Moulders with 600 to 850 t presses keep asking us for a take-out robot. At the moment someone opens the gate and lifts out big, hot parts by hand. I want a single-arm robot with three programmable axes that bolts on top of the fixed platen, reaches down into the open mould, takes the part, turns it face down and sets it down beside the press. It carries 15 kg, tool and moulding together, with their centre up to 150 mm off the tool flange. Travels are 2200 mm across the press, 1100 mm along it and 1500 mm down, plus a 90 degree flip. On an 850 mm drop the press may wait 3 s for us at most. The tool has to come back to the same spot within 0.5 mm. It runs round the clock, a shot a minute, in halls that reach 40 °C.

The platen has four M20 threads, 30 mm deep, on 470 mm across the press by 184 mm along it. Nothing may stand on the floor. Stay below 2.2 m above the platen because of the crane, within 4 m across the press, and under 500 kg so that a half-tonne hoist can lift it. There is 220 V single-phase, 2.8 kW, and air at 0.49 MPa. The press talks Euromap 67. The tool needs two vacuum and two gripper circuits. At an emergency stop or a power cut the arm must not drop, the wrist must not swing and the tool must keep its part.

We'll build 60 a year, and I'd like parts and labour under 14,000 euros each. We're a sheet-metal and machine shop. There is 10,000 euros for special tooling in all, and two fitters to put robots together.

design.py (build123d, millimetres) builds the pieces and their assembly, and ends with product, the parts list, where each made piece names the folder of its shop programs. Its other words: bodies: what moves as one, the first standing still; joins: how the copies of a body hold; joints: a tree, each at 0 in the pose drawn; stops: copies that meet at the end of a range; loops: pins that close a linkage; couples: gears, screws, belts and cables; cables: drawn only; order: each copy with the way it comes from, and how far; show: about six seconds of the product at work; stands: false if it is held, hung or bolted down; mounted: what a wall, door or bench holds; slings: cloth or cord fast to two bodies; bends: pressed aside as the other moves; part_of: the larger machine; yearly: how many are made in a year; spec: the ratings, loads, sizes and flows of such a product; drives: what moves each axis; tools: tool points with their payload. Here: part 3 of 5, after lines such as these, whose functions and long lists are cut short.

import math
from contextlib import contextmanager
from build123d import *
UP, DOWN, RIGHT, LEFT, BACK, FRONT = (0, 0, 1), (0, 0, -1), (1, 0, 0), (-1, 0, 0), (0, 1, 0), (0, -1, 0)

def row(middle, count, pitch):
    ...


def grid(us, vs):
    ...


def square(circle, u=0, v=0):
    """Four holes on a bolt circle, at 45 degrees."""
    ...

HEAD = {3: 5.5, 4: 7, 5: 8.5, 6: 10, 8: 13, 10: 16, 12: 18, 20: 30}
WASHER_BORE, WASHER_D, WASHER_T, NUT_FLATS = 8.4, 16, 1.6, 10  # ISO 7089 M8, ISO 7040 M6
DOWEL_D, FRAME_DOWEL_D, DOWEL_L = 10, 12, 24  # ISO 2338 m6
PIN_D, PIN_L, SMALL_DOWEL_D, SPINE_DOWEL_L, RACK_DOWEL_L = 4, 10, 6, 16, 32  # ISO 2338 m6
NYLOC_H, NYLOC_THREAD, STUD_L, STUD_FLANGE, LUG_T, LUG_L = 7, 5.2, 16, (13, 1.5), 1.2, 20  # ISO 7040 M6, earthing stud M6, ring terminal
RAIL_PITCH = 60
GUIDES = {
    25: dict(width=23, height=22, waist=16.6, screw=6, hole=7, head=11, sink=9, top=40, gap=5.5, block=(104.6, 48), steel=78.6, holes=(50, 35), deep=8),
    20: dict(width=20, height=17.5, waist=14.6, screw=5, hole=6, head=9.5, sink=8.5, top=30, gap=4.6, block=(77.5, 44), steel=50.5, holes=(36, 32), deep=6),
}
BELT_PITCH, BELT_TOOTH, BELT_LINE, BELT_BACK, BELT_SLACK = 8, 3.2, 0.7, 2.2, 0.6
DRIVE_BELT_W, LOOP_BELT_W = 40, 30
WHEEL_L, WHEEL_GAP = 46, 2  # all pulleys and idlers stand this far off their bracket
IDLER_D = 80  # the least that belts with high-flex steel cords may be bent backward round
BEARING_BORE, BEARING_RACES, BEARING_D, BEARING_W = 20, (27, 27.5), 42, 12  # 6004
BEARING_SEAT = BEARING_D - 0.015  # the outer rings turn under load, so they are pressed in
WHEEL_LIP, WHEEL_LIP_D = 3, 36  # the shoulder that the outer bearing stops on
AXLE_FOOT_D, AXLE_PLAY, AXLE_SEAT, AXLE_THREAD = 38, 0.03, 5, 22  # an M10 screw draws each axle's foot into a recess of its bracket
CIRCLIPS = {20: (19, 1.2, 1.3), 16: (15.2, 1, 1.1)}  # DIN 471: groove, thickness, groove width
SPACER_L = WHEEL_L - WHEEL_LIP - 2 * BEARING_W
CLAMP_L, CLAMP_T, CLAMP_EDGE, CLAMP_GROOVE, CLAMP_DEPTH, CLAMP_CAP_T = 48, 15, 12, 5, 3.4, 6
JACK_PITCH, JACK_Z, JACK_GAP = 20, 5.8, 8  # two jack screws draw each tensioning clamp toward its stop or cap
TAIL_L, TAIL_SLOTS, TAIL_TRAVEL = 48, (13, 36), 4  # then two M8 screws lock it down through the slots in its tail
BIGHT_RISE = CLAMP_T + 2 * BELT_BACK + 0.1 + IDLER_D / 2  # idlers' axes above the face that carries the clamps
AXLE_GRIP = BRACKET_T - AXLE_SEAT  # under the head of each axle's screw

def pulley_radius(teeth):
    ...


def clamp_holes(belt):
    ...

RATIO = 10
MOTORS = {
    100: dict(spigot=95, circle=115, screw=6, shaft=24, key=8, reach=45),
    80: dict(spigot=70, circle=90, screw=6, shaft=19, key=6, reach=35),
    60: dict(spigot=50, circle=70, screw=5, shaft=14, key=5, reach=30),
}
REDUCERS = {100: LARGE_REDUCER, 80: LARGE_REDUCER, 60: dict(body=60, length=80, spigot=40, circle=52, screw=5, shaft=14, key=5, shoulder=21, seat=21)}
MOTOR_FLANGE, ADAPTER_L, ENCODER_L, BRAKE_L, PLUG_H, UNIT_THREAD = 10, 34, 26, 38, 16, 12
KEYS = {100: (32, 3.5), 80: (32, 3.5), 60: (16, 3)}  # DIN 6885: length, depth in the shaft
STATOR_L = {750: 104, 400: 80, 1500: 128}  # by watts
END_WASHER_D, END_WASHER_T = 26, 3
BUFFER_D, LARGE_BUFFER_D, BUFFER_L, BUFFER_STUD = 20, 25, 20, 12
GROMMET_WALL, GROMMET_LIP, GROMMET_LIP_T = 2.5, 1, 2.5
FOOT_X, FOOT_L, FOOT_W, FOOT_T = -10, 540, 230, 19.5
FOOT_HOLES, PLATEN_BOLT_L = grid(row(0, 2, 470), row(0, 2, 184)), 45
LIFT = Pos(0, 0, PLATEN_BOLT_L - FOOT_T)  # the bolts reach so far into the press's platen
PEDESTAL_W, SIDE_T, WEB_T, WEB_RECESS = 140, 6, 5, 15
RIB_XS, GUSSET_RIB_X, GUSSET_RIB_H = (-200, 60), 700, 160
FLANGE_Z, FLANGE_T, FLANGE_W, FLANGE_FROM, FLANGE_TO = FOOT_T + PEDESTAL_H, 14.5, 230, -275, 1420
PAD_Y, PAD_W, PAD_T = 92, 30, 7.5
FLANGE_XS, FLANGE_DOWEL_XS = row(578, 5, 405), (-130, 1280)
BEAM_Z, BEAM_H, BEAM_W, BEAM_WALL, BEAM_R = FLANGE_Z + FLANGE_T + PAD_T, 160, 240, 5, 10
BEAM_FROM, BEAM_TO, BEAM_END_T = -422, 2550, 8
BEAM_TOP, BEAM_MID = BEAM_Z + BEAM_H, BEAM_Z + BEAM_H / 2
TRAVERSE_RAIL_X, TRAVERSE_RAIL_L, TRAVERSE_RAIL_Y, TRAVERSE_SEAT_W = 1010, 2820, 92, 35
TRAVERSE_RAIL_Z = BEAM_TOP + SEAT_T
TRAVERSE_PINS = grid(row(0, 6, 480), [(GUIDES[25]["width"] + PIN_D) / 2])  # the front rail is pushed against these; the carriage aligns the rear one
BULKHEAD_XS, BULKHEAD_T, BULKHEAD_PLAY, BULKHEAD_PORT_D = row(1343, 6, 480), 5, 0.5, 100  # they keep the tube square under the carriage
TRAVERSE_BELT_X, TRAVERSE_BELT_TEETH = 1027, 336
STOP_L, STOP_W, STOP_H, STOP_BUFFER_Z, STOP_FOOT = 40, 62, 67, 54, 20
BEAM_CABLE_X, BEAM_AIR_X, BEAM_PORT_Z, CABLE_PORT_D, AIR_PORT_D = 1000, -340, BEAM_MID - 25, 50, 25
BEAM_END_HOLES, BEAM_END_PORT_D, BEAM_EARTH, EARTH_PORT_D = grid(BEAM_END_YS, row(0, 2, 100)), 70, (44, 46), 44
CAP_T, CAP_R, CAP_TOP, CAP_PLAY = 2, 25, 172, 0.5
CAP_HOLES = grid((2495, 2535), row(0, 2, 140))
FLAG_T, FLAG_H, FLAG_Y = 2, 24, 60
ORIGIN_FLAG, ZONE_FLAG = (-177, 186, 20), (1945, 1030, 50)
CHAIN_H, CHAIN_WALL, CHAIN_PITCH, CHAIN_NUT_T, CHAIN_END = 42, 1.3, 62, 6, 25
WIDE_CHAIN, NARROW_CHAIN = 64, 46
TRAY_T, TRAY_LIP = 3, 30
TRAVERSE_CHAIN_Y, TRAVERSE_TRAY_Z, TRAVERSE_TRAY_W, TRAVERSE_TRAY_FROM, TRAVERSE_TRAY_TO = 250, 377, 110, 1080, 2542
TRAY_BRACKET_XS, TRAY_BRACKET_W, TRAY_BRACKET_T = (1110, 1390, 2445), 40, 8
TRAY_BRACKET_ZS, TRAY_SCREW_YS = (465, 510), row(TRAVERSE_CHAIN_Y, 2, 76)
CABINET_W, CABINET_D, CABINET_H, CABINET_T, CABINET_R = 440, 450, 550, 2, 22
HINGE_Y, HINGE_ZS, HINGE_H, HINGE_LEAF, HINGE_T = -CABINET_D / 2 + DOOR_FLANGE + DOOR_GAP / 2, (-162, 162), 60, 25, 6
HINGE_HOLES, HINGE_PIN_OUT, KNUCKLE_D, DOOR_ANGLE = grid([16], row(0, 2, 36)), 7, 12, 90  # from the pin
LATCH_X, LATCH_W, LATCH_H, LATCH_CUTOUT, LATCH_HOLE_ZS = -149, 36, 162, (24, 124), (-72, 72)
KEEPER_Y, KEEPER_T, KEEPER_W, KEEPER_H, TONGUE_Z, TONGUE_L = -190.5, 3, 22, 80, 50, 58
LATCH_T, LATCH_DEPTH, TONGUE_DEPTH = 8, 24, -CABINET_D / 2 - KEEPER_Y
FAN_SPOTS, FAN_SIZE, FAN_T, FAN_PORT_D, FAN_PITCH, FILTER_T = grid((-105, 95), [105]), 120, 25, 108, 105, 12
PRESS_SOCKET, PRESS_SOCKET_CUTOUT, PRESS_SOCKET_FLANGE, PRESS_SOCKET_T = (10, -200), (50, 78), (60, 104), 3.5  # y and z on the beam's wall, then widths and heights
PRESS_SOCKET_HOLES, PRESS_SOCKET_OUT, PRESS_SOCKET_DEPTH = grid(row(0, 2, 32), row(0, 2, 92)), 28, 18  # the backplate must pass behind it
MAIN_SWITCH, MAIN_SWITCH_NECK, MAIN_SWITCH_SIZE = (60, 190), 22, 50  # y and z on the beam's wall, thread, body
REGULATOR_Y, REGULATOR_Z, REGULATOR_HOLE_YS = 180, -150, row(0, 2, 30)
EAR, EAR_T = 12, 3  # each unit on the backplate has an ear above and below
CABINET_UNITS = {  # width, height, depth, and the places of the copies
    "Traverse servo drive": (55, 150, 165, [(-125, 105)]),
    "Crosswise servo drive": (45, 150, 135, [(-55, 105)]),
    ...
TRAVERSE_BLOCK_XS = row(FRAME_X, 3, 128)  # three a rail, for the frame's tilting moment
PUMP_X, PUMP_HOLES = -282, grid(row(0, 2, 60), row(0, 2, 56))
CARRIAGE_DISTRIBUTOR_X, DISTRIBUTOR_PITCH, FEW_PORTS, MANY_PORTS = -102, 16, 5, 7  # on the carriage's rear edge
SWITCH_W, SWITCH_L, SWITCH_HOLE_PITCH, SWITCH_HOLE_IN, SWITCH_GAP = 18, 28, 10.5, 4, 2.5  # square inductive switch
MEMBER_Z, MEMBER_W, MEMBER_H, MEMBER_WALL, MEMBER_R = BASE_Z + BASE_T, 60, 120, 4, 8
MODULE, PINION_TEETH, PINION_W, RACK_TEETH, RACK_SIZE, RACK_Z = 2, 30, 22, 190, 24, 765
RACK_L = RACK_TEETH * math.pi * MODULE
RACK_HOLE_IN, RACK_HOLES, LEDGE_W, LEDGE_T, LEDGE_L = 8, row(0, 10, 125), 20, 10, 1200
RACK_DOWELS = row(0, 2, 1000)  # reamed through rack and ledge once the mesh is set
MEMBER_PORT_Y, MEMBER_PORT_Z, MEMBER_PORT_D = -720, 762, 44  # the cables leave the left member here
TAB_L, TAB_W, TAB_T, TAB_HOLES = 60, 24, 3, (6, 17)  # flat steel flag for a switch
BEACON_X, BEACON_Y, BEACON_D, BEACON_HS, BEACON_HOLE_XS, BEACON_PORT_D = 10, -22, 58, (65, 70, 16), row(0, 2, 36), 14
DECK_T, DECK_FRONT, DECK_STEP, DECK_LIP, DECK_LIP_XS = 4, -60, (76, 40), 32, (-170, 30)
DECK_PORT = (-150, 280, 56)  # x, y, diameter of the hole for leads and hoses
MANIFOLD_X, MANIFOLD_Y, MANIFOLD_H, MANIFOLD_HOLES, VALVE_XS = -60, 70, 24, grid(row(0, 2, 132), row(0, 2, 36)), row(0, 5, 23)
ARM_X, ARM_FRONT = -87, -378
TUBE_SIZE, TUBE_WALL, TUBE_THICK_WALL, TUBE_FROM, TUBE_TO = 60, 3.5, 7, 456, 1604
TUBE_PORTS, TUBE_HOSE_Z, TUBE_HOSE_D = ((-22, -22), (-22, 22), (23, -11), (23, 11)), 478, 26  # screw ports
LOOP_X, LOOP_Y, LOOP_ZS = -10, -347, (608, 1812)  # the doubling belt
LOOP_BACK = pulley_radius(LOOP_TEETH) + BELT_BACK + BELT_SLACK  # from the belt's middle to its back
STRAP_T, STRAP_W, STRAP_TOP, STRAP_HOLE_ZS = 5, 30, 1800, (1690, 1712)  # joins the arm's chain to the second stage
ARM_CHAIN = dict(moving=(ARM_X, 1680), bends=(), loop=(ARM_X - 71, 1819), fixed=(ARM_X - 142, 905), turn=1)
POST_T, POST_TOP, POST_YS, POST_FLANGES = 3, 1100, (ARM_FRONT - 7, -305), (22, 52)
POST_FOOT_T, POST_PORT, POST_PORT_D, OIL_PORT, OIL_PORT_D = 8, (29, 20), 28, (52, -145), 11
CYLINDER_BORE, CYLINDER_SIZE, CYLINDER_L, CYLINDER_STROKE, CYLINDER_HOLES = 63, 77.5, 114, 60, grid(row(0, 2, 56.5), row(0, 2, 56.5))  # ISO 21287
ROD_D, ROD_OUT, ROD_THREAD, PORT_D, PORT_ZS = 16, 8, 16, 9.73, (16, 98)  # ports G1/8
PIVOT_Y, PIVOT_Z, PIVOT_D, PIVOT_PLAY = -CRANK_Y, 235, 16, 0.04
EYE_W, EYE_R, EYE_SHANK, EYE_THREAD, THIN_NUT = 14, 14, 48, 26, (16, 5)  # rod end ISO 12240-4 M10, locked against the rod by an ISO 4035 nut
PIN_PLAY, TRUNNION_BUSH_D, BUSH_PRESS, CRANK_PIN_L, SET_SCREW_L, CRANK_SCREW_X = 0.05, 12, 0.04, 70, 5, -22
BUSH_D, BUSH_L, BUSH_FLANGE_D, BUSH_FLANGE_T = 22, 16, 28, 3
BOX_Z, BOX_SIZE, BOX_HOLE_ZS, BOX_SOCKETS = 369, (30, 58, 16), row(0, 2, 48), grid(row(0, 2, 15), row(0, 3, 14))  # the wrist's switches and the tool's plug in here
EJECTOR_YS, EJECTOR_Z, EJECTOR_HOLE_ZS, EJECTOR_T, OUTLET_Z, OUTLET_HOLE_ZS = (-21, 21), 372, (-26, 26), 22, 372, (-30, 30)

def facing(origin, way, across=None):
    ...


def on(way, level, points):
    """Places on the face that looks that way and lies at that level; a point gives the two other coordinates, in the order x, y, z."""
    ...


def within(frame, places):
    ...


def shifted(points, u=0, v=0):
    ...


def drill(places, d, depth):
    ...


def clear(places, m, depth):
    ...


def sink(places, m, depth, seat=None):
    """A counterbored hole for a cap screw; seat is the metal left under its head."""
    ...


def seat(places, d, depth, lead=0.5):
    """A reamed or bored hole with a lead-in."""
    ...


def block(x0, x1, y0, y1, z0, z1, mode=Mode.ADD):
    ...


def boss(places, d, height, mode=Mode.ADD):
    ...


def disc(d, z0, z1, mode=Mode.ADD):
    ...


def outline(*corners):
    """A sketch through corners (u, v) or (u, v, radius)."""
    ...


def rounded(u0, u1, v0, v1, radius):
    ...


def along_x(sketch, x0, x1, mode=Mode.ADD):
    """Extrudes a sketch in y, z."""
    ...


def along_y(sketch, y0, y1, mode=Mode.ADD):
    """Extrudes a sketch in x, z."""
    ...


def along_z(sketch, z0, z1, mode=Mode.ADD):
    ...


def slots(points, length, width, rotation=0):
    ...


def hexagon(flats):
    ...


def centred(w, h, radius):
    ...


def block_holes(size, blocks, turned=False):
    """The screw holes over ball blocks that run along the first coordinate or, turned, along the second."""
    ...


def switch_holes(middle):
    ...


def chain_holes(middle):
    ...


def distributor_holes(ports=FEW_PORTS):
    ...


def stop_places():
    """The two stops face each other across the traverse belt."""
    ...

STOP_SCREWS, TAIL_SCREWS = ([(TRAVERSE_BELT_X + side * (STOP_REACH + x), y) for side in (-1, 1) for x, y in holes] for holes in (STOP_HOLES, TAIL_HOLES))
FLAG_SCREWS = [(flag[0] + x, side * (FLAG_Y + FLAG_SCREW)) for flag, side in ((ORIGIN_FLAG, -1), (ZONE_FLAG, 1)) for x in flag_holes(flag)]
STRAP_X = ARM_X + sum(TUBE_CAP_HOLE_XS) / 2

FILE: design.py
def make_hexagon(flats, height, m, stud=0):
    """A nut or a standoff."""
    with BuildPart() as nut:
        along_z(hexagon(flats), 0, height)
        disc(m, 0.3 * height * bool(stud), height, Mode.SUBTRACT)
        if stud:
            disc(m, -stud, 0)
    return nut.part


def make_ring(bore, d, height):
    """A washer, or one ring of a bearing."""
    with BuildPart() as ring:
        disc(d, 0, height)
        disc(bore, 0, height, Mode.SUBTRACT)
    return ring.part


def make_dowel(d, length):
    with BuildPart() as dowel:
        disc(d, 0, length)
        chamfer(dowel.edges().filter_by(GeomType.CIRCLE), d / 10)
    return dowel.part


def make_diamond_pin(d, pressed):
    """Above its pressed length it is relieved to two lands across y, so that the pitch of the two holes may differ along x."""
    with BuildPart() as pin:
        add(make_dowel(d, DOWEL_L))
        for u, v in grid((-1, 1), (-1, 1)):
            along_z(outline((0.15 * d * u, d / 2 * v), (0.4 * d * u, 0), (d * u, 0), (d * u, d / 2 * v)), pressed, DOWEL_L, Mode.SUBTRACT)
    return pin.part


def make_rod_end():
    """About its eye; the shank points up."""
    with BuildPart() as end:
        disc(10, 0, EYE_SHANK)
        chamfer(end.edges().group_by(Axis.Z)[-1], 0.9)
        boss(on(RIGHT, -5.25, [(0, 0)]), 2 * EYE_R, 10.5)
        boss(on(RIGHT, -EYE_W / 2, [(0, 0)]), 13, EYE_W)  # the ball's hub
        drill(on(RIGHT, EYE_W / 2, [(0, 0)]), DOWEL_D + PIN_PLAY, EYE_W)
    return end.part


def make_circlip(shaft):
    groove, t, _ = CIRCLIPS[shaft]
    with BuildPart() as clip:
        boss([Pos(0, 0.45)], groove + 3.6, t)
        along_z(rounded(-5, 5, -groove / 2 - 3.4, -groove / 4, 1.5), 0, t)
        disc(groove, 0, t, Mode.SUBTRACT)
        block(-1.6, 1.6, -shaft, 0, 0, t, Mode.SUBTRACT)
        drill(on(UP, t, grid((-3.3, 3.3), [-groove / 2 - 1.4])), 1.7, t)
    return clip.part


def make_flanged_bush():
    with BuildPart() as bush:
        disc(BUSH_FLANGE_D, 0, BUSH_FLANGE_T)
        disc(BUSH_D + BUSH_PRESS, BUSH_FLANGE_T - BUSH_L, 0)
        chamfer(bush.edges().group_by(Axis.Z)[0], 0.4)
        disc(PIVOT_D, -BUSH_L, BUSH_L, Mode.SUBTRACT)
    return bush.part


def make_buffer(length=BUFFER_L, d=BUFFER_D):
    with BuildPart() as buffer:
        disc(d, 0, length)
        fillet(buffer.edges().group_by(Axis.Z)[-1], 3)
        disc(6, -BUFFER_STUD, 0)
    return buffer.part


GROMMETS = {"Beam cable grommet": (CABLE_PORT_D, BEAM_WALL), "Beam hose grommet": (AIR_PORT_D, BEAM_WALL), "Member grommet": (MEMBER_PORT_D, MEMBER_WALL), "Deck grommet": (DECK_PORT[2], DECK_T),
            "Arm grommet": (TUBE_HOSE_D, TUBE_WALL), "Post grommet": (POST_PORT_D, POST_T), "Cabinet grommet": (BEAM_END_PORT_D, BEAM_END_T + CABINET_T)}


def make_grommet(name):
    hole, wall = GROMMETS[name]
    with BuildPart() as grommet:
        disc(hole + 2 * GROMMET_LIP, 0, GROMMET_LIP_T)
        disc(hole, -wall, 0)
        disc(hole + 2 * GROMMET_LIP, -wall - GROMMET_LIP_T, -wall)
        disc(hole - 2 * GROMMET_WALL, -wall - GROMMET_LIP_T, GROMMET_LIP_T, Mode.SUBTRACT)
    return grommet.part


# ================================================================ bought: guides, belts and gears

def rail_section(size, play=0):
    guide = GUIDES[size]
    w, waist, h = guide["width"] / 2 + play, guide["waist"] / 2 + play, guide["height"]
    half = [(w, 0), (w, 0.45 * h + play), (waist, 0.58 * h + play), (waist, 0.68 * h - play), (w, 0.8 * h - play), (w, 0.95 * h + play), (w - 0.05 * h, h + play)]
    return outline(*half, *[(-u, v) for u, v in half[::-1]])


def rail_holes(size, length):
    return on(UP, GUIDES[size]["height"], grid(row(0, round(length / RAIL_PITCH), RAIL_PITCH), [0]))


def block_threads(size):
    return on(UP, GUIDES[size]["top"], block_holes(size, [(0, 0)]))


def make_rail(size, length):
    guide = GUIDES[size]
    with BuildPart() as rail:
        along_x(rail_section(size), -length / 2, length / 2)
        drill(rail_holes(size, length), guide["head"], guide["sink"])
        drill(rail_holes(size, length), guide["hole"], guide["height"])
    return rail.part


def make_ball_block(size):
    guide = GUIDES[size]
    (length, width), steel = guide["block"], guide["steel"]
    with BuildPart() as ball_block:
        along_x(rounded(-width / 2, width / 2, guide["gap"], guide["top"], 1), -steel / 2, steel / 2)
        along_x(rounded(1 - width / 2, width / 2 - 1, guide["gap"] + 0.5, guide["top"] - 1, 3), -length / 2, length / 2)  # end caps with wipers
        along_x(rail_section(size, 0.1), -length / 2, length / 2, Mode.SUBTRACT)
        drill(block_threads(size), guide["screw"], guide["deep"])
    return ball_block.part


def make_belt_run(teeth):
    """The open belt where it lies straight, teeth down, on its clamps."""
    end, land, tip = teeth * BELT_PITCH / 2, CLAMP_T, CLAMP_T - BELT_TOOTH
    toothed = [p for x in row(0, teeth, BELT_PITCH) for p in ((x - 2.45, land), (x - 1.6, tip), (x + 1.6, tip), (x + 2.45, land))]
    with BuildPart() as run:
        along_y(outline((-end, land), *toothed, (end, land), (end, land + BELT_BACK), (-end, land + BELT_BACK)), -DRIVE_BELT_W / 2, DRIVE_BELT_W / 2)
    return run.part


def make_belt_bight(teeth, rise, pitch):
    """The stretch of the same belt that runs under both idlers and over the drive pulley."""
    # It travels with the drive, so it is drawn without teeth, as a closed loop that lies on the run
    idler, pulley, tail = Vector(-pitch / 2, BIGHT_RISE + BELT_SLACK), Vector(0, rise - BELT_SLACK), pitch / 2 + 6
    under, over, between = IDLER_D / 2 + BELT_SLACK, pulley_radius(teeth) + BELT_SLACK, pulley - idler
    leave = math.atan2(between.Y, between.X) - math.acos((under + over + BELT_BACK) / between.length)  # where the belt leaves the idler
    spoke, low = lambda angle: Vector(math.cos(angle), math.sin(angle)), idler.Y - under - BELT_BACK
    with BuildSketch() as section:
        with BuildLine():
            for a, b in ((under, over + BELT_BACK), (under + BELT_BACK, over)):
                Line((-tail, idler.Y - a), (idler.X, idler.Y - a))
                ThreePointArc(*[idler + spoke(angle) * a for angle in (-math.pi / 2, 0, leave)])
                Line(idler + spoke(leave) * a, pulley - spoke(leave) * b)
                ThreePointArc(*[pulley - spoke(angle) * b for angle in (leave, 0, -math.pi / 2)])
            Line((-tail, low), (-tail, low + BELT_BACK))
            Line(pulley + Vector(0, over), pulley + Vector(0, over + BELT_BACK))
        make_face()
        mirror(about=Plane.YZ)
    with BuildPart() as bight:
        along_y(section.sketch, -DRIVE_BELT_W / 2, DRIVE_BELT_W / 2)
        block(-tail, tail, -DRIVE_BELT_W / 2, DRIVE_BELT_W / 2, low, low + 0.6)
    return bight.part


def make_doubling_belt():
    # Its teeth are left off
    length = LOOP_ZS[1] - LOOP_ZS[0]
    with BuildPart() as belt:
        for r, mode in ((LOOP_BACK, Mode.ADD), (LOOP_BACK - BELT_BACK, Mode.SUBTRACT)):
            along_y(slots([(0, length / 2)], length + 2 * r, 2 * r, 90), -LOOP_BELT_W / 2, LOOP_BELT_W / 2, mode)
    return belt.part


def keyed_bore(flange, length):
    reducer = REDUCERS[flange]
    disc(reducer["shaft"], 0, length, Mode.SUBTRACT)
    block(0, reducer["shaft"] / 2 + reducer["key"] - KEYS[flange][1] + 0.3, -reducer["key"] / 2, reducer["key"] / 2, 0, length, Mode.SUBTRACT)


def make_timing_pulley(teeth, belt, idling=False):
    r, rim = pulley_radius(teeth), 2
    with BuildPart() as pulley:
        with BuildSketch() as toothed:
            Circle(r)
            with PolarLocations(r - 0.9, teeth, 180 / teeth):
                Circle(2.6, mode=Mode.SUBTRACT)
        extrude(toothed.sketch, WHEEL_L)
        for z in row((WHEEL_L - rim) / 2, 2, belt + rim + (2 if idling else 0.9)):
            disc(2 * r + 6, z, z + rim)
        if idling:
            seat(on(DOWN, 0, [(0, 0)]), BEARING_SEAT, WHEEL_L - WHEEL_LIP)
            disc(WHEEL_LIP_D, 0, WHEEL_L, Mode.SUBTRACT)
        else:
            keyed_bore(80, WHEEL_L)
    return pulley.part


def make_pinion():
    pitch, angle = MODULE * PINION_TEETH / 2, math.radians(20)
    base, involute = pitch * math.cos(angle), lambda a: math.tan(a) - a
    half = lambda r: (math.pi * MODULE / 2 - 0.1) / (2 * pitch) + involute(angle) - involute(math.acos(min(1, base / r)))
    flank = [(r, half(r)) for r in (pitch - 1.25 * MODULE, base, pitch - MODULE / 2, pitch, pitch + MODULE / 2, pitch + MODULE)]
    tooth = [(r, -a) for r, a in flank] + flank[::-1]
    with BuildPart() as pinion:
        along_z(outline(*[(r * math.cos(a + k * math.tau / PINION_TEETH), r * math.sin(a + k * math.tau / PINION_TEETH)) for k in range(PINION_TEETH) for r, a in tooth]), 0, PINION_W)
        keyed_bore(60, PINION_W)
    return pinion.part


def make_rack():
    root, slope, half = RACK_SIZE - 2.25 * MODULE, math.tan(math.radians(20)), math.pi * MODULE / 4
    foot, tip = half + 1.25 * MODULE * slope, half - MODULE * slope
    teeth = [p for y in row(0, RACK_TEETH, math.pi * MODULE) for p in ((root, y - foot), (RACK_SIZE, y - tip), (RACK_SIZE, y + tip), (root, y + foot))]
    with BuildPart() as rack:
        along_z(outline((0, -RACK_L / 2), (root, -RACK_L / 2), *teeth, (root, RACK_L / 2), (0, RACK_L / 2)), 0, RACK_SIZE)
        sink(on(UP, RACK_SIZE, grid([RACK_HOLE_IN], RACK_HOLES)), 6, RACK_SIZE)
        drill(on(UP, RACK_SIZE, grid([RACK_HOLE_IN], RACK_DOWELS)), SMALL_DOWEL_D, RACK_SIZE)
    return rack.part


# ================================================================ bought: servo motors and reducers; the flange lies on z = 0 and the shaft points up

def reducer_threads(flange):
    reducer = REDUCERS[flange]
    return on(UP, 0, square(reducer["circle"])), on(DOWN, -reducer["length"], square(MOTORS[flange]["circle"]))


def shaft_end(flange):
    return REDUCERS[flange]["shoulder"] + REDUCERS[flange]["seat"]


def make_reducer(flange):
    reducer, motor = REDUCERS[flange], MOTORS[flange]
    rear, (front_threads, rear_threads) = -reducer["length"], reducer_threads(flange)
    with BuildPart() as housing:
        disc(reducer["body"] - 0.5, rear, 0)
        chamfer(housing.edges().group_by(Axis.Z)[-1], 1)
        along_z(centred(flange, flange, 6), rear, rear + ADAPTER_L)
        disc(reducer["spigot"] - 0.03, 0, 3)
        disc(reducer["shaft"] + 5.1, rear / 2, 3, Mode.SUBTRACT)
        disc(reducer["body"] / 2 + 0.1, rear, rear / 2, Mode.SUBTRACT)
        disc(motor["spigot"], rear, rear + 4, Mode.SUBTRACT)
        disc(reducer["shaft"] + 15.1, -16.05, -5.95, Mode.SUBTRACT)  # the bearings of both shafts
        disc(reducer["body"] / 2 + 8.1, rear + 13.95, rear + 24.05, Mode.SUBTRACT)
        drill(front_threads + rear_threads, reducer["screw"], UNIT_THREAD)
    return housing.part


def make_reducer_input(flange):
    motor, rear, d = MOTORS[flange], -REDUCERS[flange]["length"], REDUCERS[flange]["body"] / 2
    with BuildPart() as hub:
        disc(d, rear + 5, rear / 2 - 0.2)
        disc(d + 8, rear + 14, rear + 24)
        disc(12, rear / 2 - 1, rear / 2 + 14)  # the sun wheel
        disc(motor["shaft"], rear, rear + motor["reach"], Mode.SUBTRACT)
        block(0, motor["shaft"] / 2 + 2.5, -motor["key"] / 2, motor["key"] / 2, rear, rear + motor["reach"], Mode.SUBTRACT)
    return hub.part


def make_reducer_output(flange):
    reducer = REDUCERS[flange]
    with BuildPart() as shaft:
        disc(reducer["shaft"] + 5, 0.2 - reducer["length"] / 2, reducer["shoulder"])
        disc(reducer["shaft"] + 15, -16, -6)
        disc(12.2, -reducer["length"] / 2, 14.2 - reducer["length"] / 2, Mode.SUBTRACT)
        disc(reducer["shaft"] - 0.02, 0, shaft_end(flange))
        chamfer(shaft.edges().group_by(Axis.Z)[-1], 0.8)
        along_x(slots([(0, reducer["shoulder"] + reducer["seat"] / 2)], KEYS[flange][0], reducer["key"], 90), reducer["shaft"] / 2 - KEYS[flange][1], reducer["shaft"], Mode.SUBTRACT)
        drill(on(UP, shaft_end(flange), [(0, 0)]), reducer["screw"], UNIT_THREAD + 2)
    return shaft.part


def make_key(flange):
    width = REDUCERS[flange]["key"]
    with BuildPart() as key:
        along_z(slots([(0, 0)], KEYS[flange][0], width), 0, width)
        chamfer(key.faces().sort_by(Axis.Z)[0].edges() + key.faces().sort_by(Axis.Z)[-1].edges(), 0.3)
    return key.part


def motor_section(flange):
    """Square, with its corners grooved for the flange's screws."""
    motor, groove = MOTORS[flange], 0.28 * flange
    with BuildSketch() as section:
        RectangleRounded(flange, flange, 6)
        with Locations(*square(motor["circle"] - HEAD[motor["screw"]] - 1.6 + groove)):
            Circle(groove / 2, mode=Mode.SUBTRACT)
    return section.sketch


def motor_plug(flange, z):
    block(flange / 2 - 1, flange / 2 + PLUG_H, -10, 10, z - 9, z + 9)


def make_motor(flange, watts):
    motor, rear = MOTORS[flange], -STATOR_L[watts]
    with BuildPart() as stator:
        along_z(centred(flange, flange, 6), -MOTOR_FLANGE, 0)
        along_z(motor_section(flange), rear, -MOTOR_FLANGE)
        motor_plug(flange, rear + 14)
        disc(motor["spigot"] - 0.03, 0, 3)
        disc(motor["shaft"] + 0.08, rear, 3, Mode.SUBTRACT)
        disc(flange / 2 + 1, rear, -MOTOR_FLANGE - 4, Mode.SUBTRACT)
        clear(on(UP, 0, square(motor["circle"])), motor["screw"], MOTOR_FLANGE)
    return stator.part


def make_rotor(flange, watts, brake=0):
    motor, rear = MOTORS[flange], -STATOR_L[watts]
    with BuildPart() as rotor:
        disc(motor["shaft"] - 0.02, rear - brake - 10, motor["reach"])
        disc(flange / 2, rear + 0.5, -MOTOR_FLANGE - 4.5)
        block(0, motor["shaft"] / 2 + 2.3, -motor["key"] / 2, motor["key"] / 2, 6, motor["reach"] - 2)
    return rotor.part


def make_motor_end(flange, length, depth):
    """The brake or the encoder behind the stator; the rotor's shaft reaches so deep into it."""
    with BuildPart() as end:
        along_z(motor_section(flange), -length, 0)
        motor_plug(flange, -length / 2)
        disc(MOTORS[flange]["shaft"] + 0.08, -depth, 0, Mode.SUBTRACT)
    return end.part


# ================================================================ bought: cable chains, in the plane x, z

def chain_pivots(moving, bends, loop, fixed, turn):
    """From the moving end through the sag and round the loop to the fixed end; turn is 1 for a loop to the left."""
    centre, corners, end = Vector(*loop), [Vector(*p) for p in (moving, *bends)], Vector(*fixed)
    radius = min(abs(end.X - centre.X), abs(end.Y - centre.Y))
    tangent = lambda p, side: math.atan2((p - centre).Y, (p - centre).X) + side * math.acos(radius / (p - centre).length)
    start = tangent(corners[-1], turn)
    sweep = (tangent(end, -turn) - start) * turn % math.tau
    path = corners + [centre + Vector(math.cos(a), math.sin(a)) * radius for a in (start + turn * sweep * k / 24 for k in range(25))] + [end]
    line = Wire.make_polygon(path, close=False)
    links, first = round(line.length / CHAIN_PITCH) - 2, CHAIN_PITCH / line.length
    return [line @ 0, *[line @ (first + (1 - 2 * first) * k / links) for k in range(links + 1)], line @ 1]


def chain_ends(path):
    """The places of the moving and the fixed end bracket: x points along the chain, z out of its loop."""
    pivots = [Vector(p.X, 0, p.Y) for p in chain_pivots(**path)]
    return [facing(a, Vector((b - a).Z, 0, -(b - a).X) * path["turn"] * sign, b - a) for a, b, sign in ((*pivots[:2], 1), (*pivots[:-3:-1], -1))]


CHAIN_THREADS = on(UP, CHAIN_H / 2, grid([CHAIN_END], chain_holes(0)))
EAR_THREADS = on(BACK, NARROW_CHAIN / 2, [(z - ARM_CHAIN["moving"][1], STRAP_X - ARM_X) for z in STRAP_HOLE_ZS])


def make_chain_end(width, ear=False):
    # The pivots between the links are not drawn
    half, r, neck = width / 2, CHAIN_H / 2, CHAIN_PITCH - CHAIN_H / 2 - 0.5
    with BuildPart() as end:
        block(0, neck, -half, half, -r, r)
        along_y(slots([(CHAIN_PITCH - 16, 0)], 60, 28), CHAIN_WALL - half, half - CHAIN_WALL)
        block(0, 2 * CHAIN_PITCH, 3.5 - half, half - 3.5, 2 - r, r - CHAIN_NUT_T, Mode.SUBTRACT)
        if ear:
            block(4, neck - 2, half - CHAIN_NUT_T, half, r, STRAP_X - ARM_X + 8)
        drill(EAR_THREADS if ear else CHAIN_THREADS, 4 if ear else 5, CHAIN_NUT_T)
    return end.part


def make_chain(path, width):
    pivots, half, r, t, out = chain_pivots(**path)[1:-1], width / 2, CHAIN_H / 2, CHAIN_WALL, -path["turn"]
    links = [Pos((a + b) / 2) * Rot(0, 0, math.degrees(math.atan2((b - a).Y, (b - a).X))) for a, b in zip(pivots, pivots[1:])]
    length = max((b - a).length for a, b in zip(pivots, pivots[1:]))
    with BuildSketch() as side:
        with Locations(*links):
            Rectangle(length, CHAIN_H - 0.4)
        with Locations(*pivots):
            Circle(r - 0.4)
            Circle(4.5, mode=Mode.SUBTRACT)
    with BuildSketch() as bars:
        for v, gap in ((out, 9), (-out, 24)):
            with Locations(*[link * Pos(0, v * (r - 0.1 - t / 2)) for link in links]):
                Rectangle(length - gap, t)
    with BuildPart() as chain:
        along_y(side.sketch, -half, t - half)
        along_y(bars.sketch, 0.4 - half, half - 0.4)
        along_y(side.sketch, half - t, half)
    return chain.part


# ================================================================ bought: cabinet fittings and electrics; each stands on z = 0

def make_cabinet_unit(name):
    w, h, d, _ = CABINET_UNITS[name]
    with BuildPart() as unit:
        along_z(centred(w, h, 2), 0, d - 10)
        along_z(centred(min(w, 30), h + 2 * EAR, 2), 0, EAR_T)
        for side in (-1, 1):
            block(3 - w / 2, w / 2 - 3, side * (h / 2 - 3), side * (h / 2 - 15), 0, d)  # terminals
        clear(on(UP, EAR_T, grid([0], row(0, 2, h + EAR))), 4, EAR_T)
        if "drive" in name:
            for x in row(0, w // 9, 8):
                block(x - 2, x + 2, -h / 2, h / 2, 12, 60, Mode.SUBTRACT)  # air ways of the heat sink
    return unit.part


FAN_THREADS = on(DOWN, 0, grid(row(0, 2, FAN_PITCH), row(0, 2, FAN_PITCH)))


def make_fan():
    with BuildPart() as fan:
        along_z(centred(FAN_SIZE, FAN_SIZE, 7), 0, FAN_T)
        disc(FAN_SIZE - 4, 0, FAN_T, Mode.SUBTRACT)
        disc(44, 0, FAN_T)
        with PolarLocations(0, 4, 45):
            block(0, FAN_SIZE / 2, -2, 2, 0, 3)
        with PolarLocations(37, 7):
            Box(36, 26, 1.5, rotation=(35, 0, 0), align=(Align.CENTER, Align.MIN, Align.MIN))
        drill(FAN_THREADS, 4, FAN_T)
    return fan.part


def make_fan_filter():
    with BuildPart() as louvre:
        along_z(centred(FAN_SIZE + 6, FAN_SIZE + 6, 5), 0, FILTER_T)
        along_z(centred(FAN_SIZE - 26, FAN_SIZE - 6, 3), 0, FILTER_T - 3, Mode.SUBTRACT)
        along_z(slots(grid([0], row(0, 12, 9.5)), FAN_SIZE - 28, 5), 0, FILTER_T, Mode.SUBTRACT)
        clear(FAN_THREADS, 4, FILTER_T)
    return louvre.part


def make_hinge_leaf(side):
    """About the pin; x points away from the cabinet's wall. The fixed leaf (side 1) has the outer knuckles and the stops."""
    wall, third = -HINGE_PIN_OUT, HINGE_H / 6
    with BuildPart() as leaf:
        block(wall, wall + HINGE_T, side * 1, side * HINGE_LEAF, -HINGE_H / 2, HINGE_H / 2)
        disc(KNUCKLE_D + 0.6, -HINGE_H / 2, HINGE_H / 2, Mode.SUBTRACT)
        for z0, z1 in ((third + 0.2, HINGE_H / 2), (-HINGE_H / 2, -third - 0.2)) if side > 0 else [(-third, third)]:
            disc(KNUCKLE_D, z0, z1)
            block(wall + 1.5, wall + HINGE_T, 0, side * KNUCKLE_D, z0, z1)
            if side > 0:
                block(0, KNUCKLE_D, wall + HINGE_T, 4, z0, z1)
        disc(5 + 0.1 * (side > 0), -HINGE_H / 2, HINGE_H / 2, Mode.SUBTRACT if side > 0 else Mode.ADD)
        holes = on(RIGHT, wall + HINGE_T, [(side * y, z) for y, z in HINGE_HOLES])
        drill(holes, 8, 2.5)
        clear(holes, 4, HINGE_T)
    return leaf.part


LATCH_THREADS = on(DOWN, 0, grid([0], LATCH_HOLE_ZS))


def make_latch():
    w, h = LATCH_CUTOUT
    with BuildPart() as latch:
        along_z(centred(LATCH_W, LATCH_H, 3), 0, LATCH_T)
        along_z(centred(w - 0.6, h - 0.6, 2), -LATCH_DEPTH, 0)
        boss(on(UP, LATCH_T, [(0, -58)]), 20, 2)  # lock barrel
        boss(on(UP, -LATCH_DEPTH, [(0, TONGUE_Z)]), 12.1, LATCH_DEPTH + LATCH_T, Mode.SUBTRACT)
        drill(LATCH_THREADS, 4, LATCH_T - 1)
    return latch.part


def make_latch_handle():
    """About its spindle, whose square end carries the tongue."""
    with BuildPart() as handle:
        along_z(rounded(-10, 10, -92, 16, 4), LATCH_T + 0.1, LATCH_T + 6)
        disc(12, TONGUE_DEPTH, LATCH_T + 1)
        disc(18, TONGUE_DEPTH, -LATCH_DEPTH - 0.1)
        block(-4, 4, -4, 4, TONGUE_DEPTH - 3, TONGUE_DEPTH)
    return handle.part


def make_latch_tongue():
    with BuildPart() as tongue:
        along_z(rounded(-TONGUE_L, 9, -9, 9, 6), -3, 0)
        chamfer(tongue.edges().group_by(Axis.Z)[-1], 2)  # the lead-in draws the door shut
        block(-4, 4, -4, 4, -3, 0, Mode.SUBTRACT)
    return tongue.part


def make_panel_fitting(thread):
    """A gland or a round socket; its thread points down through the wall."""
    with BuildPart() as fitting:
        along_z(hexagon(thread + 5), 0, 6)
        disc(thread + 3, 6, 22)
        fillet(fitting.edges().group_by(Axis.Z)[-1], 4)
        disc(thread, -10, 0)
        disc(thread - 5, -10, 22, Mode.SUBTRACT)
    return fitting.part


def make_press_socket():
    """Its y points up; the rear of its insert reaches through the wall."""
    w, h = PRESS_SOCKET_CUTOUT
    with BuildPart() as socket:
        along_z(centred(*PRESS_SOCKET_FLANGE, 4), 0, PRESS_SOCKET_T)
        along_z(centred(w - 1, h - 1, 3), -PRESS_SOCKET_DEPTH, PRESS_SOCKET_OUT)
        along_z(centred(w - 7, h - 7, 2), 12, PRESS_SOCKET_OUT, Mode.SUBTRACT)
        drill(on(UP, 12, grid(row(0, 5, 7), row(0, 10, 6))), 2.5, 8)  # the 50 poles
        clear(on(UP, PRESS_SOCKET_T, PRESS_SOCKET_HOLES), 4, PRESS_SOCKET_T)
    return socket.part


def make_main_switch():
    """It stands behind the wall, z = 0, and its neck reaches through it."""
    with BuildPart() as switch:
        along_z(centred(MAIN_SWITCH_SIZE, MAIN_SWITCH_SIZE, 4), -MAIN_SWITCH_SIZE, 0)
        disc(MAIN_SWITCH_NECK, 0, CABINET_T + 8)
    return switch.part


def make_main_switch_handle():
    """Drawn at "on"; three padlocks go through its grip."""
    with BuildPart() as handle:
        disc(64, 0, 14)
        along_z(centred(56, 12, 4), 14, 34)
        disc(MAIN_SWITCH_NECK, 0, 10, Mode.SUBTRACT)
        drill(on(BACK, 6, grid(row(0, 3, 16), [24])), 8, 12)
    return handle.part


BEACON_THREADS = on(DOWN, 0, grid(BEACON_HOLE_XS, [0]))


def make_beacon_section(k):
    """Base, lens or cap; the lens is snapped over a bead on each of the others."""
    h, bore, neck = BEACON_HS[k], BEACON_D - 5, BEACON_D - 8
    with BuildPart() as section:
        disc(BEACON_D, 0, h)
        if k == 0:
            disc(neck, h, h + 2)
            disc(bore, h + 2, h + 4)
            disc(BEACON_PORT_D - 0.4, -4, 0)  # a bush for its lead
            disc(8, -4, 14, Mode.SUBTRACT)
            disc(bore, 16, h - 3, Mode.SUBTRACT)
            disc(neck - 5, 16, h + 4, Mode.SUBTRACT)
            drill(BEACON_THREADS, 4, 10)
        elif k == 1:
            disc(neck, 0, h, Mode.SUBTRACT)
            disc(bore, 2, h - 2, Mode.SUBTRACT)
        else:
            fillet(section.edges().group_by(Axis.Z)[-1], 4)
            disc(neck, -2, 0)
            disc(bore, -4, -2)
    return section.part


def make_switch_box():
    """Six M8 sockets: two reed switches, two vacuum switches and the tool's two gripper switches. Its y points up."""
    w, h, d = BOX_SIZE
    with BuildPart() as box:
        along_z(centred(w, h, 3), 0, d)
        boss(on(UP, d, BOX_SOCKETS), 10, 4)
        drill(on(UP, d + 4, BOX_SOCKETS), 7, 6)
        boss(on(LEFT, -w / 2, [(0, d / 2)]), 12, 12)  # plug of the cable to the junction board
        clear(on(UP, d, grid([0], BOX_HOLE_ZS)), 4, d)
    return box.part


def make_switch():
    """Its sensing face looks along x."""
    with BuildPart() as switch:
        along_z(rounded(-SWITCH_HOLE_IN, SWITCH_L - SWITCH_HOLE_IN, -SWITCH_W / 2, SWITCH_W / 2, 1), 0, SWITCH_W)
        clear(on(UP, SWITCH_W, grid([0], switch_holes(0))), 3, SWITCH_W)
    return switch.part


# ================================================================ bought: air and oil

REGULATOR_THREADS = on(DOWN, 0, grid(REGULATOR_HOLE_YS, [0]))


def make_filter_regulator():
    """Its y points up."""
    with BuildPart() as unit:
        along_z(centred(44, 40, 3), 0, 46)
        boss(on(BACK, 20, [(0, 25)]), 30, 30)  # knob
        boss(on(FRONT, -20, [(0, 25)]), 36, 78)  # bowl
        boss(on(LEFT, -22, [(0, 25)]) + on(RIGHT, 22, [(0, 25)]), 17, 16)
        disc(36, 46, 62)  # gauge and pressure switch
        drill(REGULATOR_THREADS, 5, 10)
    return unit.part


def make_valve_manifold():
    with BuildPart() as manifold:
        along_z(centred(144, 48, 2), 0, MANIFOLD_H)
        for x in VALVE_XS:
            block(x - 10, x + 10, -30, 30, MANIFOLD_H, MANIFOLD_H + 34)
            block(x - 11, x + 11, 30, 68, MANIFOLD_H + 3, MANIFOLD_H + 31)  # solenoid
        block(VALVE_XS[0] - 11, VALVE_XS[0] + 11, -68, -30, MANIFOLD_H + 3, MANIFOLD_H + 31)  # the flip valve's second solenoid
        boss(on(UP, MANIFOLD_H + 34, [(VALVE_XS[0], -9), *grid(VALVE_XS, [9])]), 12, 14)
        boss(on(LEFT, -72, [(0, MANIFOLD_H / 2)]) + on(RIGHT, 72, [(0, MANIFOLD_H / 2)]), 17, 18)
        clear(on(UP, MANIFOLD_H, MANIFOLD_HOLES), 4, MANIFOLD_H)
    return manifold.part


def make_oil_pump():
    with BuildPart() as pump:
        along_z(centred(72, 68, 5), 0, 4)
        disc(56, 4, 78)
        along_z(centred(46, 46, 6), 78, 96)
        disc(8, 96, 112)
        disc(26, 112, 122)
        clear(on(UP, 4, PUMP_HOLES), 6, 4)
    return pump.part


DISTRIBUTOR_HEAD = Pos(0, 0, 36) * Rot(0, -52, 0)


def distributor_ports(ports=FEW_PORTS):
    return within(DISTRIBUTOR_HEAD, on(UP, 20, grid([0], row(0, ports, DISTRIBUTOR_PITCH))))


def make_oil_distributor(ports=FEW_PORTS):
    half = ports * DISTRIBUTOR_PITCH / 2
    with BuildPart() as unit:
        along_z(centred(20, 2 * half + 34, 3), 0, 3)
        block(-3, 3, -half, half, 3, 30)
        with Locations(DISTRIBUTOR_HEAD):
            block(-17, 17, -half - 2, half + 2, -20, 20)
        boss(distributor_ports(ports), 10, 16)
        clear(on(UP, 3, distributor_holes(ports)), 5, 3)
    return unit.part


CYLINDER_THREADS, CYLINDER_PORTS = on(DOWN, 0, CYLINDER_HOLES), on(RIGHT, CYLINDER_SIZE / 2, grid([0], PORT_ZS))
REED_SPOTS = ((-9, 20), (9, 76))


def make_flip_cylinder():
    """The rear face lies on z = 0, and the rod comes out at the top."""
    half = CYLINDER_SIZE / 2
    with BuildPart() as barrel:
        along_z(centred(CYLINDER_SIZE, CYLINDER_SIZE, 6), 0, CYLINDER_L)
        disc(CYLINDER_BORE, 10, CYLINDER_L - 15, Mode.SUBTRACT)
        disc(ROD_D + 0.1, 10, CYLINDER_L, Mode.SUBTRACT)
        for x, _ in REED_SPOTS:
            block(x - 2.5, x + 2.5, -half, 4.5 - half, 0, CYLINDER_L, Mode.SUBTRACT)
        drill(CYLINDER_THREADS, 8, 16)
        drill(CYLINDER_PORTS, PORT_D, 7)
    return barrel.part


def make_cylinder_rod():
    shoulder = CYLINDER_L + ROD_OUT
    with BuildPart() as rod:
        disc(CYLINDER_BORE - 0.1, 10, CYLINDER_L - 15 - CYLINDER_STROKE)
        disc(ROD_D, 10, shoulder)
        drill([Pos(0, 0, shoulder)], 10, ROD_THREAD)
    return rod.part


def make_reed_switch():
    with BuildPart() as switch:
        block(-2.5, 2.5, -1, 4.5, 0, 24)
    return switch.part


def make_flow_control():
    with BuildPart() as valve:
        disc(PORT_D, -6, 0)
        along_z(hexagon(12), 0, 14)
        disc(13, 14, 26)
        disc(9, 26, 36)
        boss(on(BACK, 0, [(0, 20)]), 11, 22)
    return valve.part


def make_vacuum_generator():
    """Its y points up."""
    with BuildPart() as generator:
        along_z(centred(18, 62, 2), 0, EJECTOR_T)
        along_z(centred(14, 26, 2), EJECTOR_T, EJECTOR_T + 6)  # vacuum switch
        boss(on(BACK, 31, [(0, 11)]) + on(FRONT, -31, [(0, 11)]), 12, 14)
        clear(on(UP, EJECTOR_T, grid([0], EJECTOR_HOLE_ZS)), 4, EJECTOR_T)
    return generator.part


def make_tool_outlets():
    with BuildPart() as strip:
        along_z(centred(20, 70, 2), 0, EJECTOR_T)
        for y in row(0, 2, 24):
            boss(on(UP, EJECTOR_T, [(0, y)]), 14, 12)
            boss(on(UP, EJECTOR_T, [(0, y)]), 10, 30)
        clear(on(UP, EJECTOR_T, grid([0], OUTLET_HOLE_ZS)), 4, EJECTOR_T)
    return strip.part


# ================================================================ where each copy stands, in the order of assembly

PLACES, BODIES, ORDER, JOINS, JOINTS, COUPLES = {}, {"base": []}, [], [], [], []
BENCHES = [ORDER]


def placed(name, body, *places):
    first = len(PLACES.setdefault(name, [])) + 1
    PLACES[name] += [LIFT * place for place in places]
    names = [f"{name}-{first + k}" for k in range(len(places))]
    BODIES.setdefault(body, []).extend(names)
    return names


def step(names, way=None, travel=0, **words):
    BENCHES[-1].append({"put": names, **({"from": [round(v, 6) for v in way], "travel": travel} if way else {}), **words})
    return names


def put(name, body, way, travel, *places, **words):
    return step(placed(name, body, *places), way, travel, **words)


@contextmanager
def group(name, way=None, travel=0, **words):
    """What is built aside, and then goes in as one."""
    BENCHES.append([])
    yield
    steps = BENCHES.pop()
    BENCHES[-1].append({"group": name, "steps": steps})
    step(["@" + name], way, travel, **words)


def join(how, some, others):
    JOINS.extend([a, b, how] for a in some for b in others)


def spot(point):
    return [round(v, 6) + 0.0 for v in Vector(point) + LIFT.position]


def axis_of(place, way=UP):
    return tuple(round(v, 6) + 0.0 for v in (place * Pos(*way)).position - place.position)


def raised(places, by):
    return [place * Pos(0, 0, by) for place in places]


def push(name, body, travel, places):
    """Copies that go in along their own axes."""
    names = []
    for way in dict.fromkeys(axis_of(p) for p in places):
        names += put(name, body, way, travel, *[p for p in places if axis_of(p) == way])
    return names

def screws(m, length, body, places, head="Cap", washers=False, lock="thread lock", deep=0):
    """The robot shakes at every stroke, so each screw is locked: by medium thread lock or, in plastics that this would crack, by a nylon patch."""
    if washers:
        push("Washer", body, 10 + deep, places)
    return push(f"{head} screw M{m}x{length}, {lock}", body, length + 8 + deep, raised(places, WASHER_T * washers))


def sunk(places, m):
    return raised(places, -m - 0.5)


def hinge(name, on_body, place, **words):
    JOINTS.append({"name": name, "type": "hinge", "on": on_body, "moves": name, "at": spot(place.position), "axis": list(axis_of(place)), **words})


def slide(name, on_body, moves, at, way, stroke):
    JOINTS.append({"name": name, "type": "slide", "on": on_body, "moves": moves, "at": spot(at), "axis": list(way), "range": [0, stroke]})


def grommet(name, body, host, place):
    join("snap", push(name, body, 20, [place]), host)


def clinch(m, body, host, places):
    join("press", push(f"Clinch nut M{m}", body, 10, places), host)


def earth(body, place):
    """A ring terminal under its own nut."""
    push("Earth lug", body, 50, [place])
    push("Nyloc nut", body, 50, raised([place], LUG_T))


def guide(name, size, length, bodies, frames, blocks, screw_l):
    """Rails along the frames' x; the blocks are run on from the rail's end."""
    spec = GUIDES[size]
    for frame in frames:
        push(f"{name} rail", bodies[0], 40, [frame])
        screws(spec["screw"], screw_l, bodies[0], within(frame, raised(rail_holes(size, length), -spec["sink"])))
        for x in sorted(blocks):
            put(f"{name} block", bodies[1], axis_of(frame, RIGHT), length / 2 - x + 60, frame * Pos(x, 0, 0))


def open_belt(name, body, frame, teeth, *clamps):
    """A belt along the frame's x. Each clamp: its tail, from its end to the heads of its two jack screws, and their length."""
    ends = [frame * Rot(0, 0, turn) * Pos((teeth * BELT_PITCH - CLAMP_L) / 2, 0, 0) for turn in (0, 180)]
    for end, (tail, reach, length) in zip(ends, clamps):
        push("Tensioning clamp" if tail else "Belt clamp", body, 40, [end])
        screws(6, length, body, within(end, on(RIGHT, CLAMP_L / 2 + tail + reach, grid(row(0, 2, JACK_PITCH), [JACK_Z]))))
    push(name, body, 40, [frame])
    push("Clamp cap", body, 30, raised(ends, CLAMP_T + BELT_BACK))
    screws(5, 20, body, [p for end in ends for p in within(end, on(UP, CLAMP_T + BELT_BACK + CLAMP_CAP_T, clamp_holes(DRIVE_BELT_W)))])
    screws(8, 30, body, [p for end, (tail, *_) in zip(ends, clamps) if tail for p in within(end, on(UP, CLAMP_T, shifted(grid(TAIL_SLOTS, [0]), CLAMP_L / 2)))], washers=True)


def wheel(name, piece, body, axle):
    """An idler or loop pulley on two bearings; its axle stands at that place on the bracket's face, and is screwed fast from behind."""
    way, first = axis_of(axle), axle * Pos(0, 0, WHEEL_GAP)
    push("Axle", body, 30, raised([axle], -AXLE_SEAT))
    screws(10, 30, body, within(axle, on(DOWN, -AXLE_SEAT - AXLE_GRIP, [(0, 0)])))
    with group(name, way, 60):
        shell = put(piece, name, None, 0, first)
        for z in (BEARING_W + SPACER_L, 0):
            if not z:
                put("Bearing spacer", body, axis_of(axle, DOWN), 50, first * Pos(0, 0, BEARING_W))
            rings = placed("Bearing outer ring", name, first * Pos(0, 0, z)) + placed("Bearing inner ring", body, first * Pos(0, 0, z))
            join("press", step(rings, axis_of(axle, DOWN), 50)[:1], shell)
    join("snap", push("Axle circlip", body, 10, [first * Pos(0, 0, WHEEL_L - WHEEL_LIP)]), [f"Axle-{len(PLACES['Axle'])}"])
    hinge(name, body, first * Pos(0, 0, WHEEL_L / 2))
    return shell[0]


def servo_drive(name, flange, watts, body, frame, plate, wheel_name, brake=0):
    """Reducer, keyed wheel and motor on a plate of that thickness; the frame lies in the reducer's face."""
    reducer, back, title = REDUCERS[flange], axis_of(frame, DOWN), name.capitalize()
    m, hub, rotor, face = reducer["screw"], f"{name} {wheel_name}", f"{name} rotor", frame * Pos(0, 0, -reducer["length"])
    unit = placed(f"{title} reducer", body, frame) + placed(f"{title} reducer input", rotor, frame) + placed(f"{title} reducer output", hub, frame)
    step(unit, back, 80)
    screws(m, 20 if m == 6 else 16, body, within(frame, sunk(on(UP, plate, square(reducer["circle"])), m)))
    push(f"Key {reducer['key']}", hub, 6, [frame * facing((reducer["shaft"] / 2 - KEYS[flange][1], 0, reducer["shoulder"] + reducer["seat"] / 2), RIGHT, UP)])
    push(f"{title} {wheel_name}", hub, 60, [frame * Pos(0, 0, reducer["shoulder"])])
    end = frame * Pos(0, 0, shaft_end(flange) + 1)
    push(f"Shaft end washer M{m}", hub, 10, [end])
    screws(m, 16, hub, raised([end], END_WASHER_T))
    parts = placed(f"{title} motor", body, face) + placed(f"{title} motor rotor", rotor, face) + placed(f"{title} motor encoder", body, face * Pos(0, 0, -STATOR_L[watts] - brake))
    step(parts + (placed(f"{title} motor brake", body, face * Pos(0, 0, -STATOR_L[watts])) if brake else []), back, 50)
    screws(m, 20, body, within(face, on(DOWN, -MOTOR_FLANGE, square(MOTORS[flange]["circle"]))))
    hinge(hub, body, frame)
    hinge(rotor, body, face)
    COUPLES.append({"follows": rotor, "drive": hub, "ratio": RATIO, "between": unit[1:], "unit": True})


def belt_bight(name, body, frame, idlers):
    title, hub = name.capitalize(), f"{name} pulley"
    bight, pulley = put(f"{title} belt bight", body, None, 0, frame, in_place="threaded")[0], f"{title} pulley-1"
    contact = {"between": [pulley, bight], "friction": True} if name == "traverse" else {"between": [pulley, f"{title} belt-1"], "belt": bight}
    COUPLES.append({"follows": hub, "drive": name, **contact})
    COUPLES.extend({"follows": follows, "drive": hub, "between": [idler, pulley], "belt": bight, "crossed": True} for follows, idler in idlers)


def dowels(name, body, host, travel, places):
    """A round pin and a diamond pin, whose lands lie across the line between them."""
    (first, second), way = places, places[1].position - places[0].position
    join("press", push(f"{name} dowel", body, travel, [first]) + push(f"{name} diamond pin", body, travel, [facing(second.position, UP, way)]), host)


def distributor(name, body, places, ports=FEW_PORTS):
    push(name, body, 60, places)
    screws(5, 10, body, [p for place in places for p in within(place, on(UP, 3, distributor_holes(ports)))], "Button")


def switches(body, *places):
    push("Inductive switch", body, 30, places)
    screws(3, 25, body, [p for place in places for p in within(place, on(UP, SWITCH_W, grid([0], switch_holes(0))))], lock="nylon patch")


def switch_tabs(body, *places):
    push("Switch tab", body, 8, places)
    screws(4, 8, body, [p for place in places for p in within(place, on(UP, TAB_T, grid(TAB_HOLES, [0])))], "Button")


def lay_pedestal():
    with group("pedestal"):
        foot = put("Foot", "base", None, 0, Pos(FOOT_X, 0, 0))
        web = put("Pedestal web", "base", UP, 100, Pos(0, 0, FOOT_T))
        ribs = put("Pedestal rib", "base", UP, 100, *[Pos(x, 0, FLANGE_Z) for x in RIB_XS])
        sides = [c for way in (FRONT, BACK) for c in put("Pedestal side", "base", way, 100, Pos(0, way[1] * (PEDESTAL_W - SIDE_T) / 2, FOOT_T))]
        gusset = put("Gusset rib", "base", UP, 200, Pos(GUSSET_RIB_X, 0, FLANGE_Z))
        flange = put("Pedestal flange", "base", UP, 100, Pos(0, 0, FLANGE_Z))
    join("weld", sides, foot + web + ribs + gusset + flange)
    join("weld", web + ribs, foot)
    push("Platen bolt", "base", 60, on(UP, FOOT_T, shifted(FOOT_HOLES, FOOT_X)))


def lay_beam():
    dowels("Beam", "base", ["Pedestal flange-1"], 40, on(UP, FLANGE_Z, grid(FLANGE_DOWEL_XS, [PAD_Y])))
    with group("beam", UP, 200):
        beam = put("Beam", "base", None, 0, Pos(0, 0, BEAM_MID))
        join("weld", beam, put("Beam pad", "base", DOWN, 50, *[Pos(0, y, BEAM_Z - PAD_T) for y in (-PAD_Y, PAD_Y)]))
        seats = put("Traverse rail seat", "base", UP, 50, *[Pos(TRAVERSE_RAIL_X, side * TRAVERSE_RAIL_Y, BEAM_TOP) * Rot(0, 0, turn) for side, turn in ((-1, 0), (1, 180))])
        join("weld", beam, seats)
        for x in BULKHEAD_XS[:-1]:
            join("weld", beam, put("Bulkhead", "base", RIGHT, BEAM_TO - x + 20, Pos(x, 0, BEAM_MID)))
        for way, stop in zip((RIGHT, LEFT), stop_places()):
            join("weld", beam, put("Stop pad", "base", way, 220, stop * Pos(0, 0, -BEAM_WALL)))
        join("weld", beam, put("Bulkhead", "base", RIGHT, 30, Pos(BULKHEAD_XS[-1], 0, BEAM_MID)))
        end = put("Beam end plate", "base", LEFT, 50, Pos(BEAM_FROM - BEAM_END_T, 0, BEAM_MID))
        join("weld", end, beam + push("Earth stud", "base", 20, EARTH_STUDS[:1]))
    screws(12, 30, "base", on(DOWN, FLANGE_Z, grid(FLANGE_XS, (-PAD_Y, PAD_Y))))
    grommet("Beam cable grommet", "base", beam, *on(BACK, BEAM_W / 2, [(BEAM_CABLE_X, BEAM_PORT_Z)]))
    grommet("Beam hose grommet", "base", beam, *on(BACK, BEAM_W / 2, [(BEAM_AIR_X, BEAM_PORT_Z)]))
    rails = [Pos(TRAVERSE_RAIL_X, y, TRAVERSE_RAIL_Z) for y in (-TRAVERSE_RAIL_Y, TRAVERSE_RAIL_Y)]
    join("press", push("Datum pin", "base", 20, on(UP, BEAM_TOP, shifted(TRAVERSE_PINS, TRAVERSE_RAIL_X, -TRAVERSE_RAIL_Y))), seats[:1])
    guide("Traverse", 25, TRAVERSE_RAIL_L, ("base", "carriage"), rails, [x - TRAVERSE_RAIL_X for x in TRAVERSE_BLOCK_XS], 25)
    push("Traverse stop", "base", 50, stop_places())
    screws(8, 35, "base", on(UP, BEAM_TOP + STOP_FOOT, STOP_SCREWS))
    push("Large buffer", "base", 20, [stop * on(LEFT, 0, [(0, STOP_BUFFER_Z)])[0] for stop in stop_places()])
    open_belt("Traverse belt", "base", Pos(TRAVERSE_BELT_X, 0, BEAM_TOP), TRAVERSE_BELT_TEETH, *[(TAIL_L, JACK_GAP + STOP_L, 60)] * 2)
    put("Origin flag", "base", UP, 80, Pos(ORIGIN_FLAG[0], -FLAG_Y, BEAM_TOP) * Rot(0, 0, 180))
    put("Zone flag", "base", UP, 80, Pos(ZONE_FLAG[0], FLAG_Y, BEAM_TOP))
    screws(5, 10, "base", on(UP, BEAM_TOP + FLAG_T, FLAG_SCREWS), "Button")
    put("Tray bracket", "base", BACK, 50, *[Pos(x, BEAM_W / 2, TRAVERSE_TRAY_Z) for x in TRAY_BRACKET_XS])
    screws(5, 16, "base", on(BACK, BEAM_W / 2 + TRAY_BRACKET_T, grid(TRAY_BRACKET_XS, TRAY_BRACKET_ZS)))
    put("Traverse tray", "base", UP, 200, Pos(0, TRAVERSE_CHAIN_Y, TRAVERSE_TRAY_Z))
    screws(5, 10, "base", on(UP, TRAVERSE_TRAY_Z + TRAY_T, grid(TRAY_BRACKET_XS, TRAY_SCREW_YS)), "Button")
    with group("end cap", RIGHT, 150):
        wrap = put("End cap wrap", "base", None, 0, Pos(0, 0, BEAM_Z))
        for way in (FRONT, BACK):
            join("weld", wrap, put("End cap cheek", "base", way, 30, Pos(0, way[1] * (BEAM_W / 2 + CAP_PLAY + CAP_T / 2), BEAM_Z)))
    screws(5, 10, "base", on(DOWN, BEAM_Z - CAP_T, CAP_HOLES), "Button")
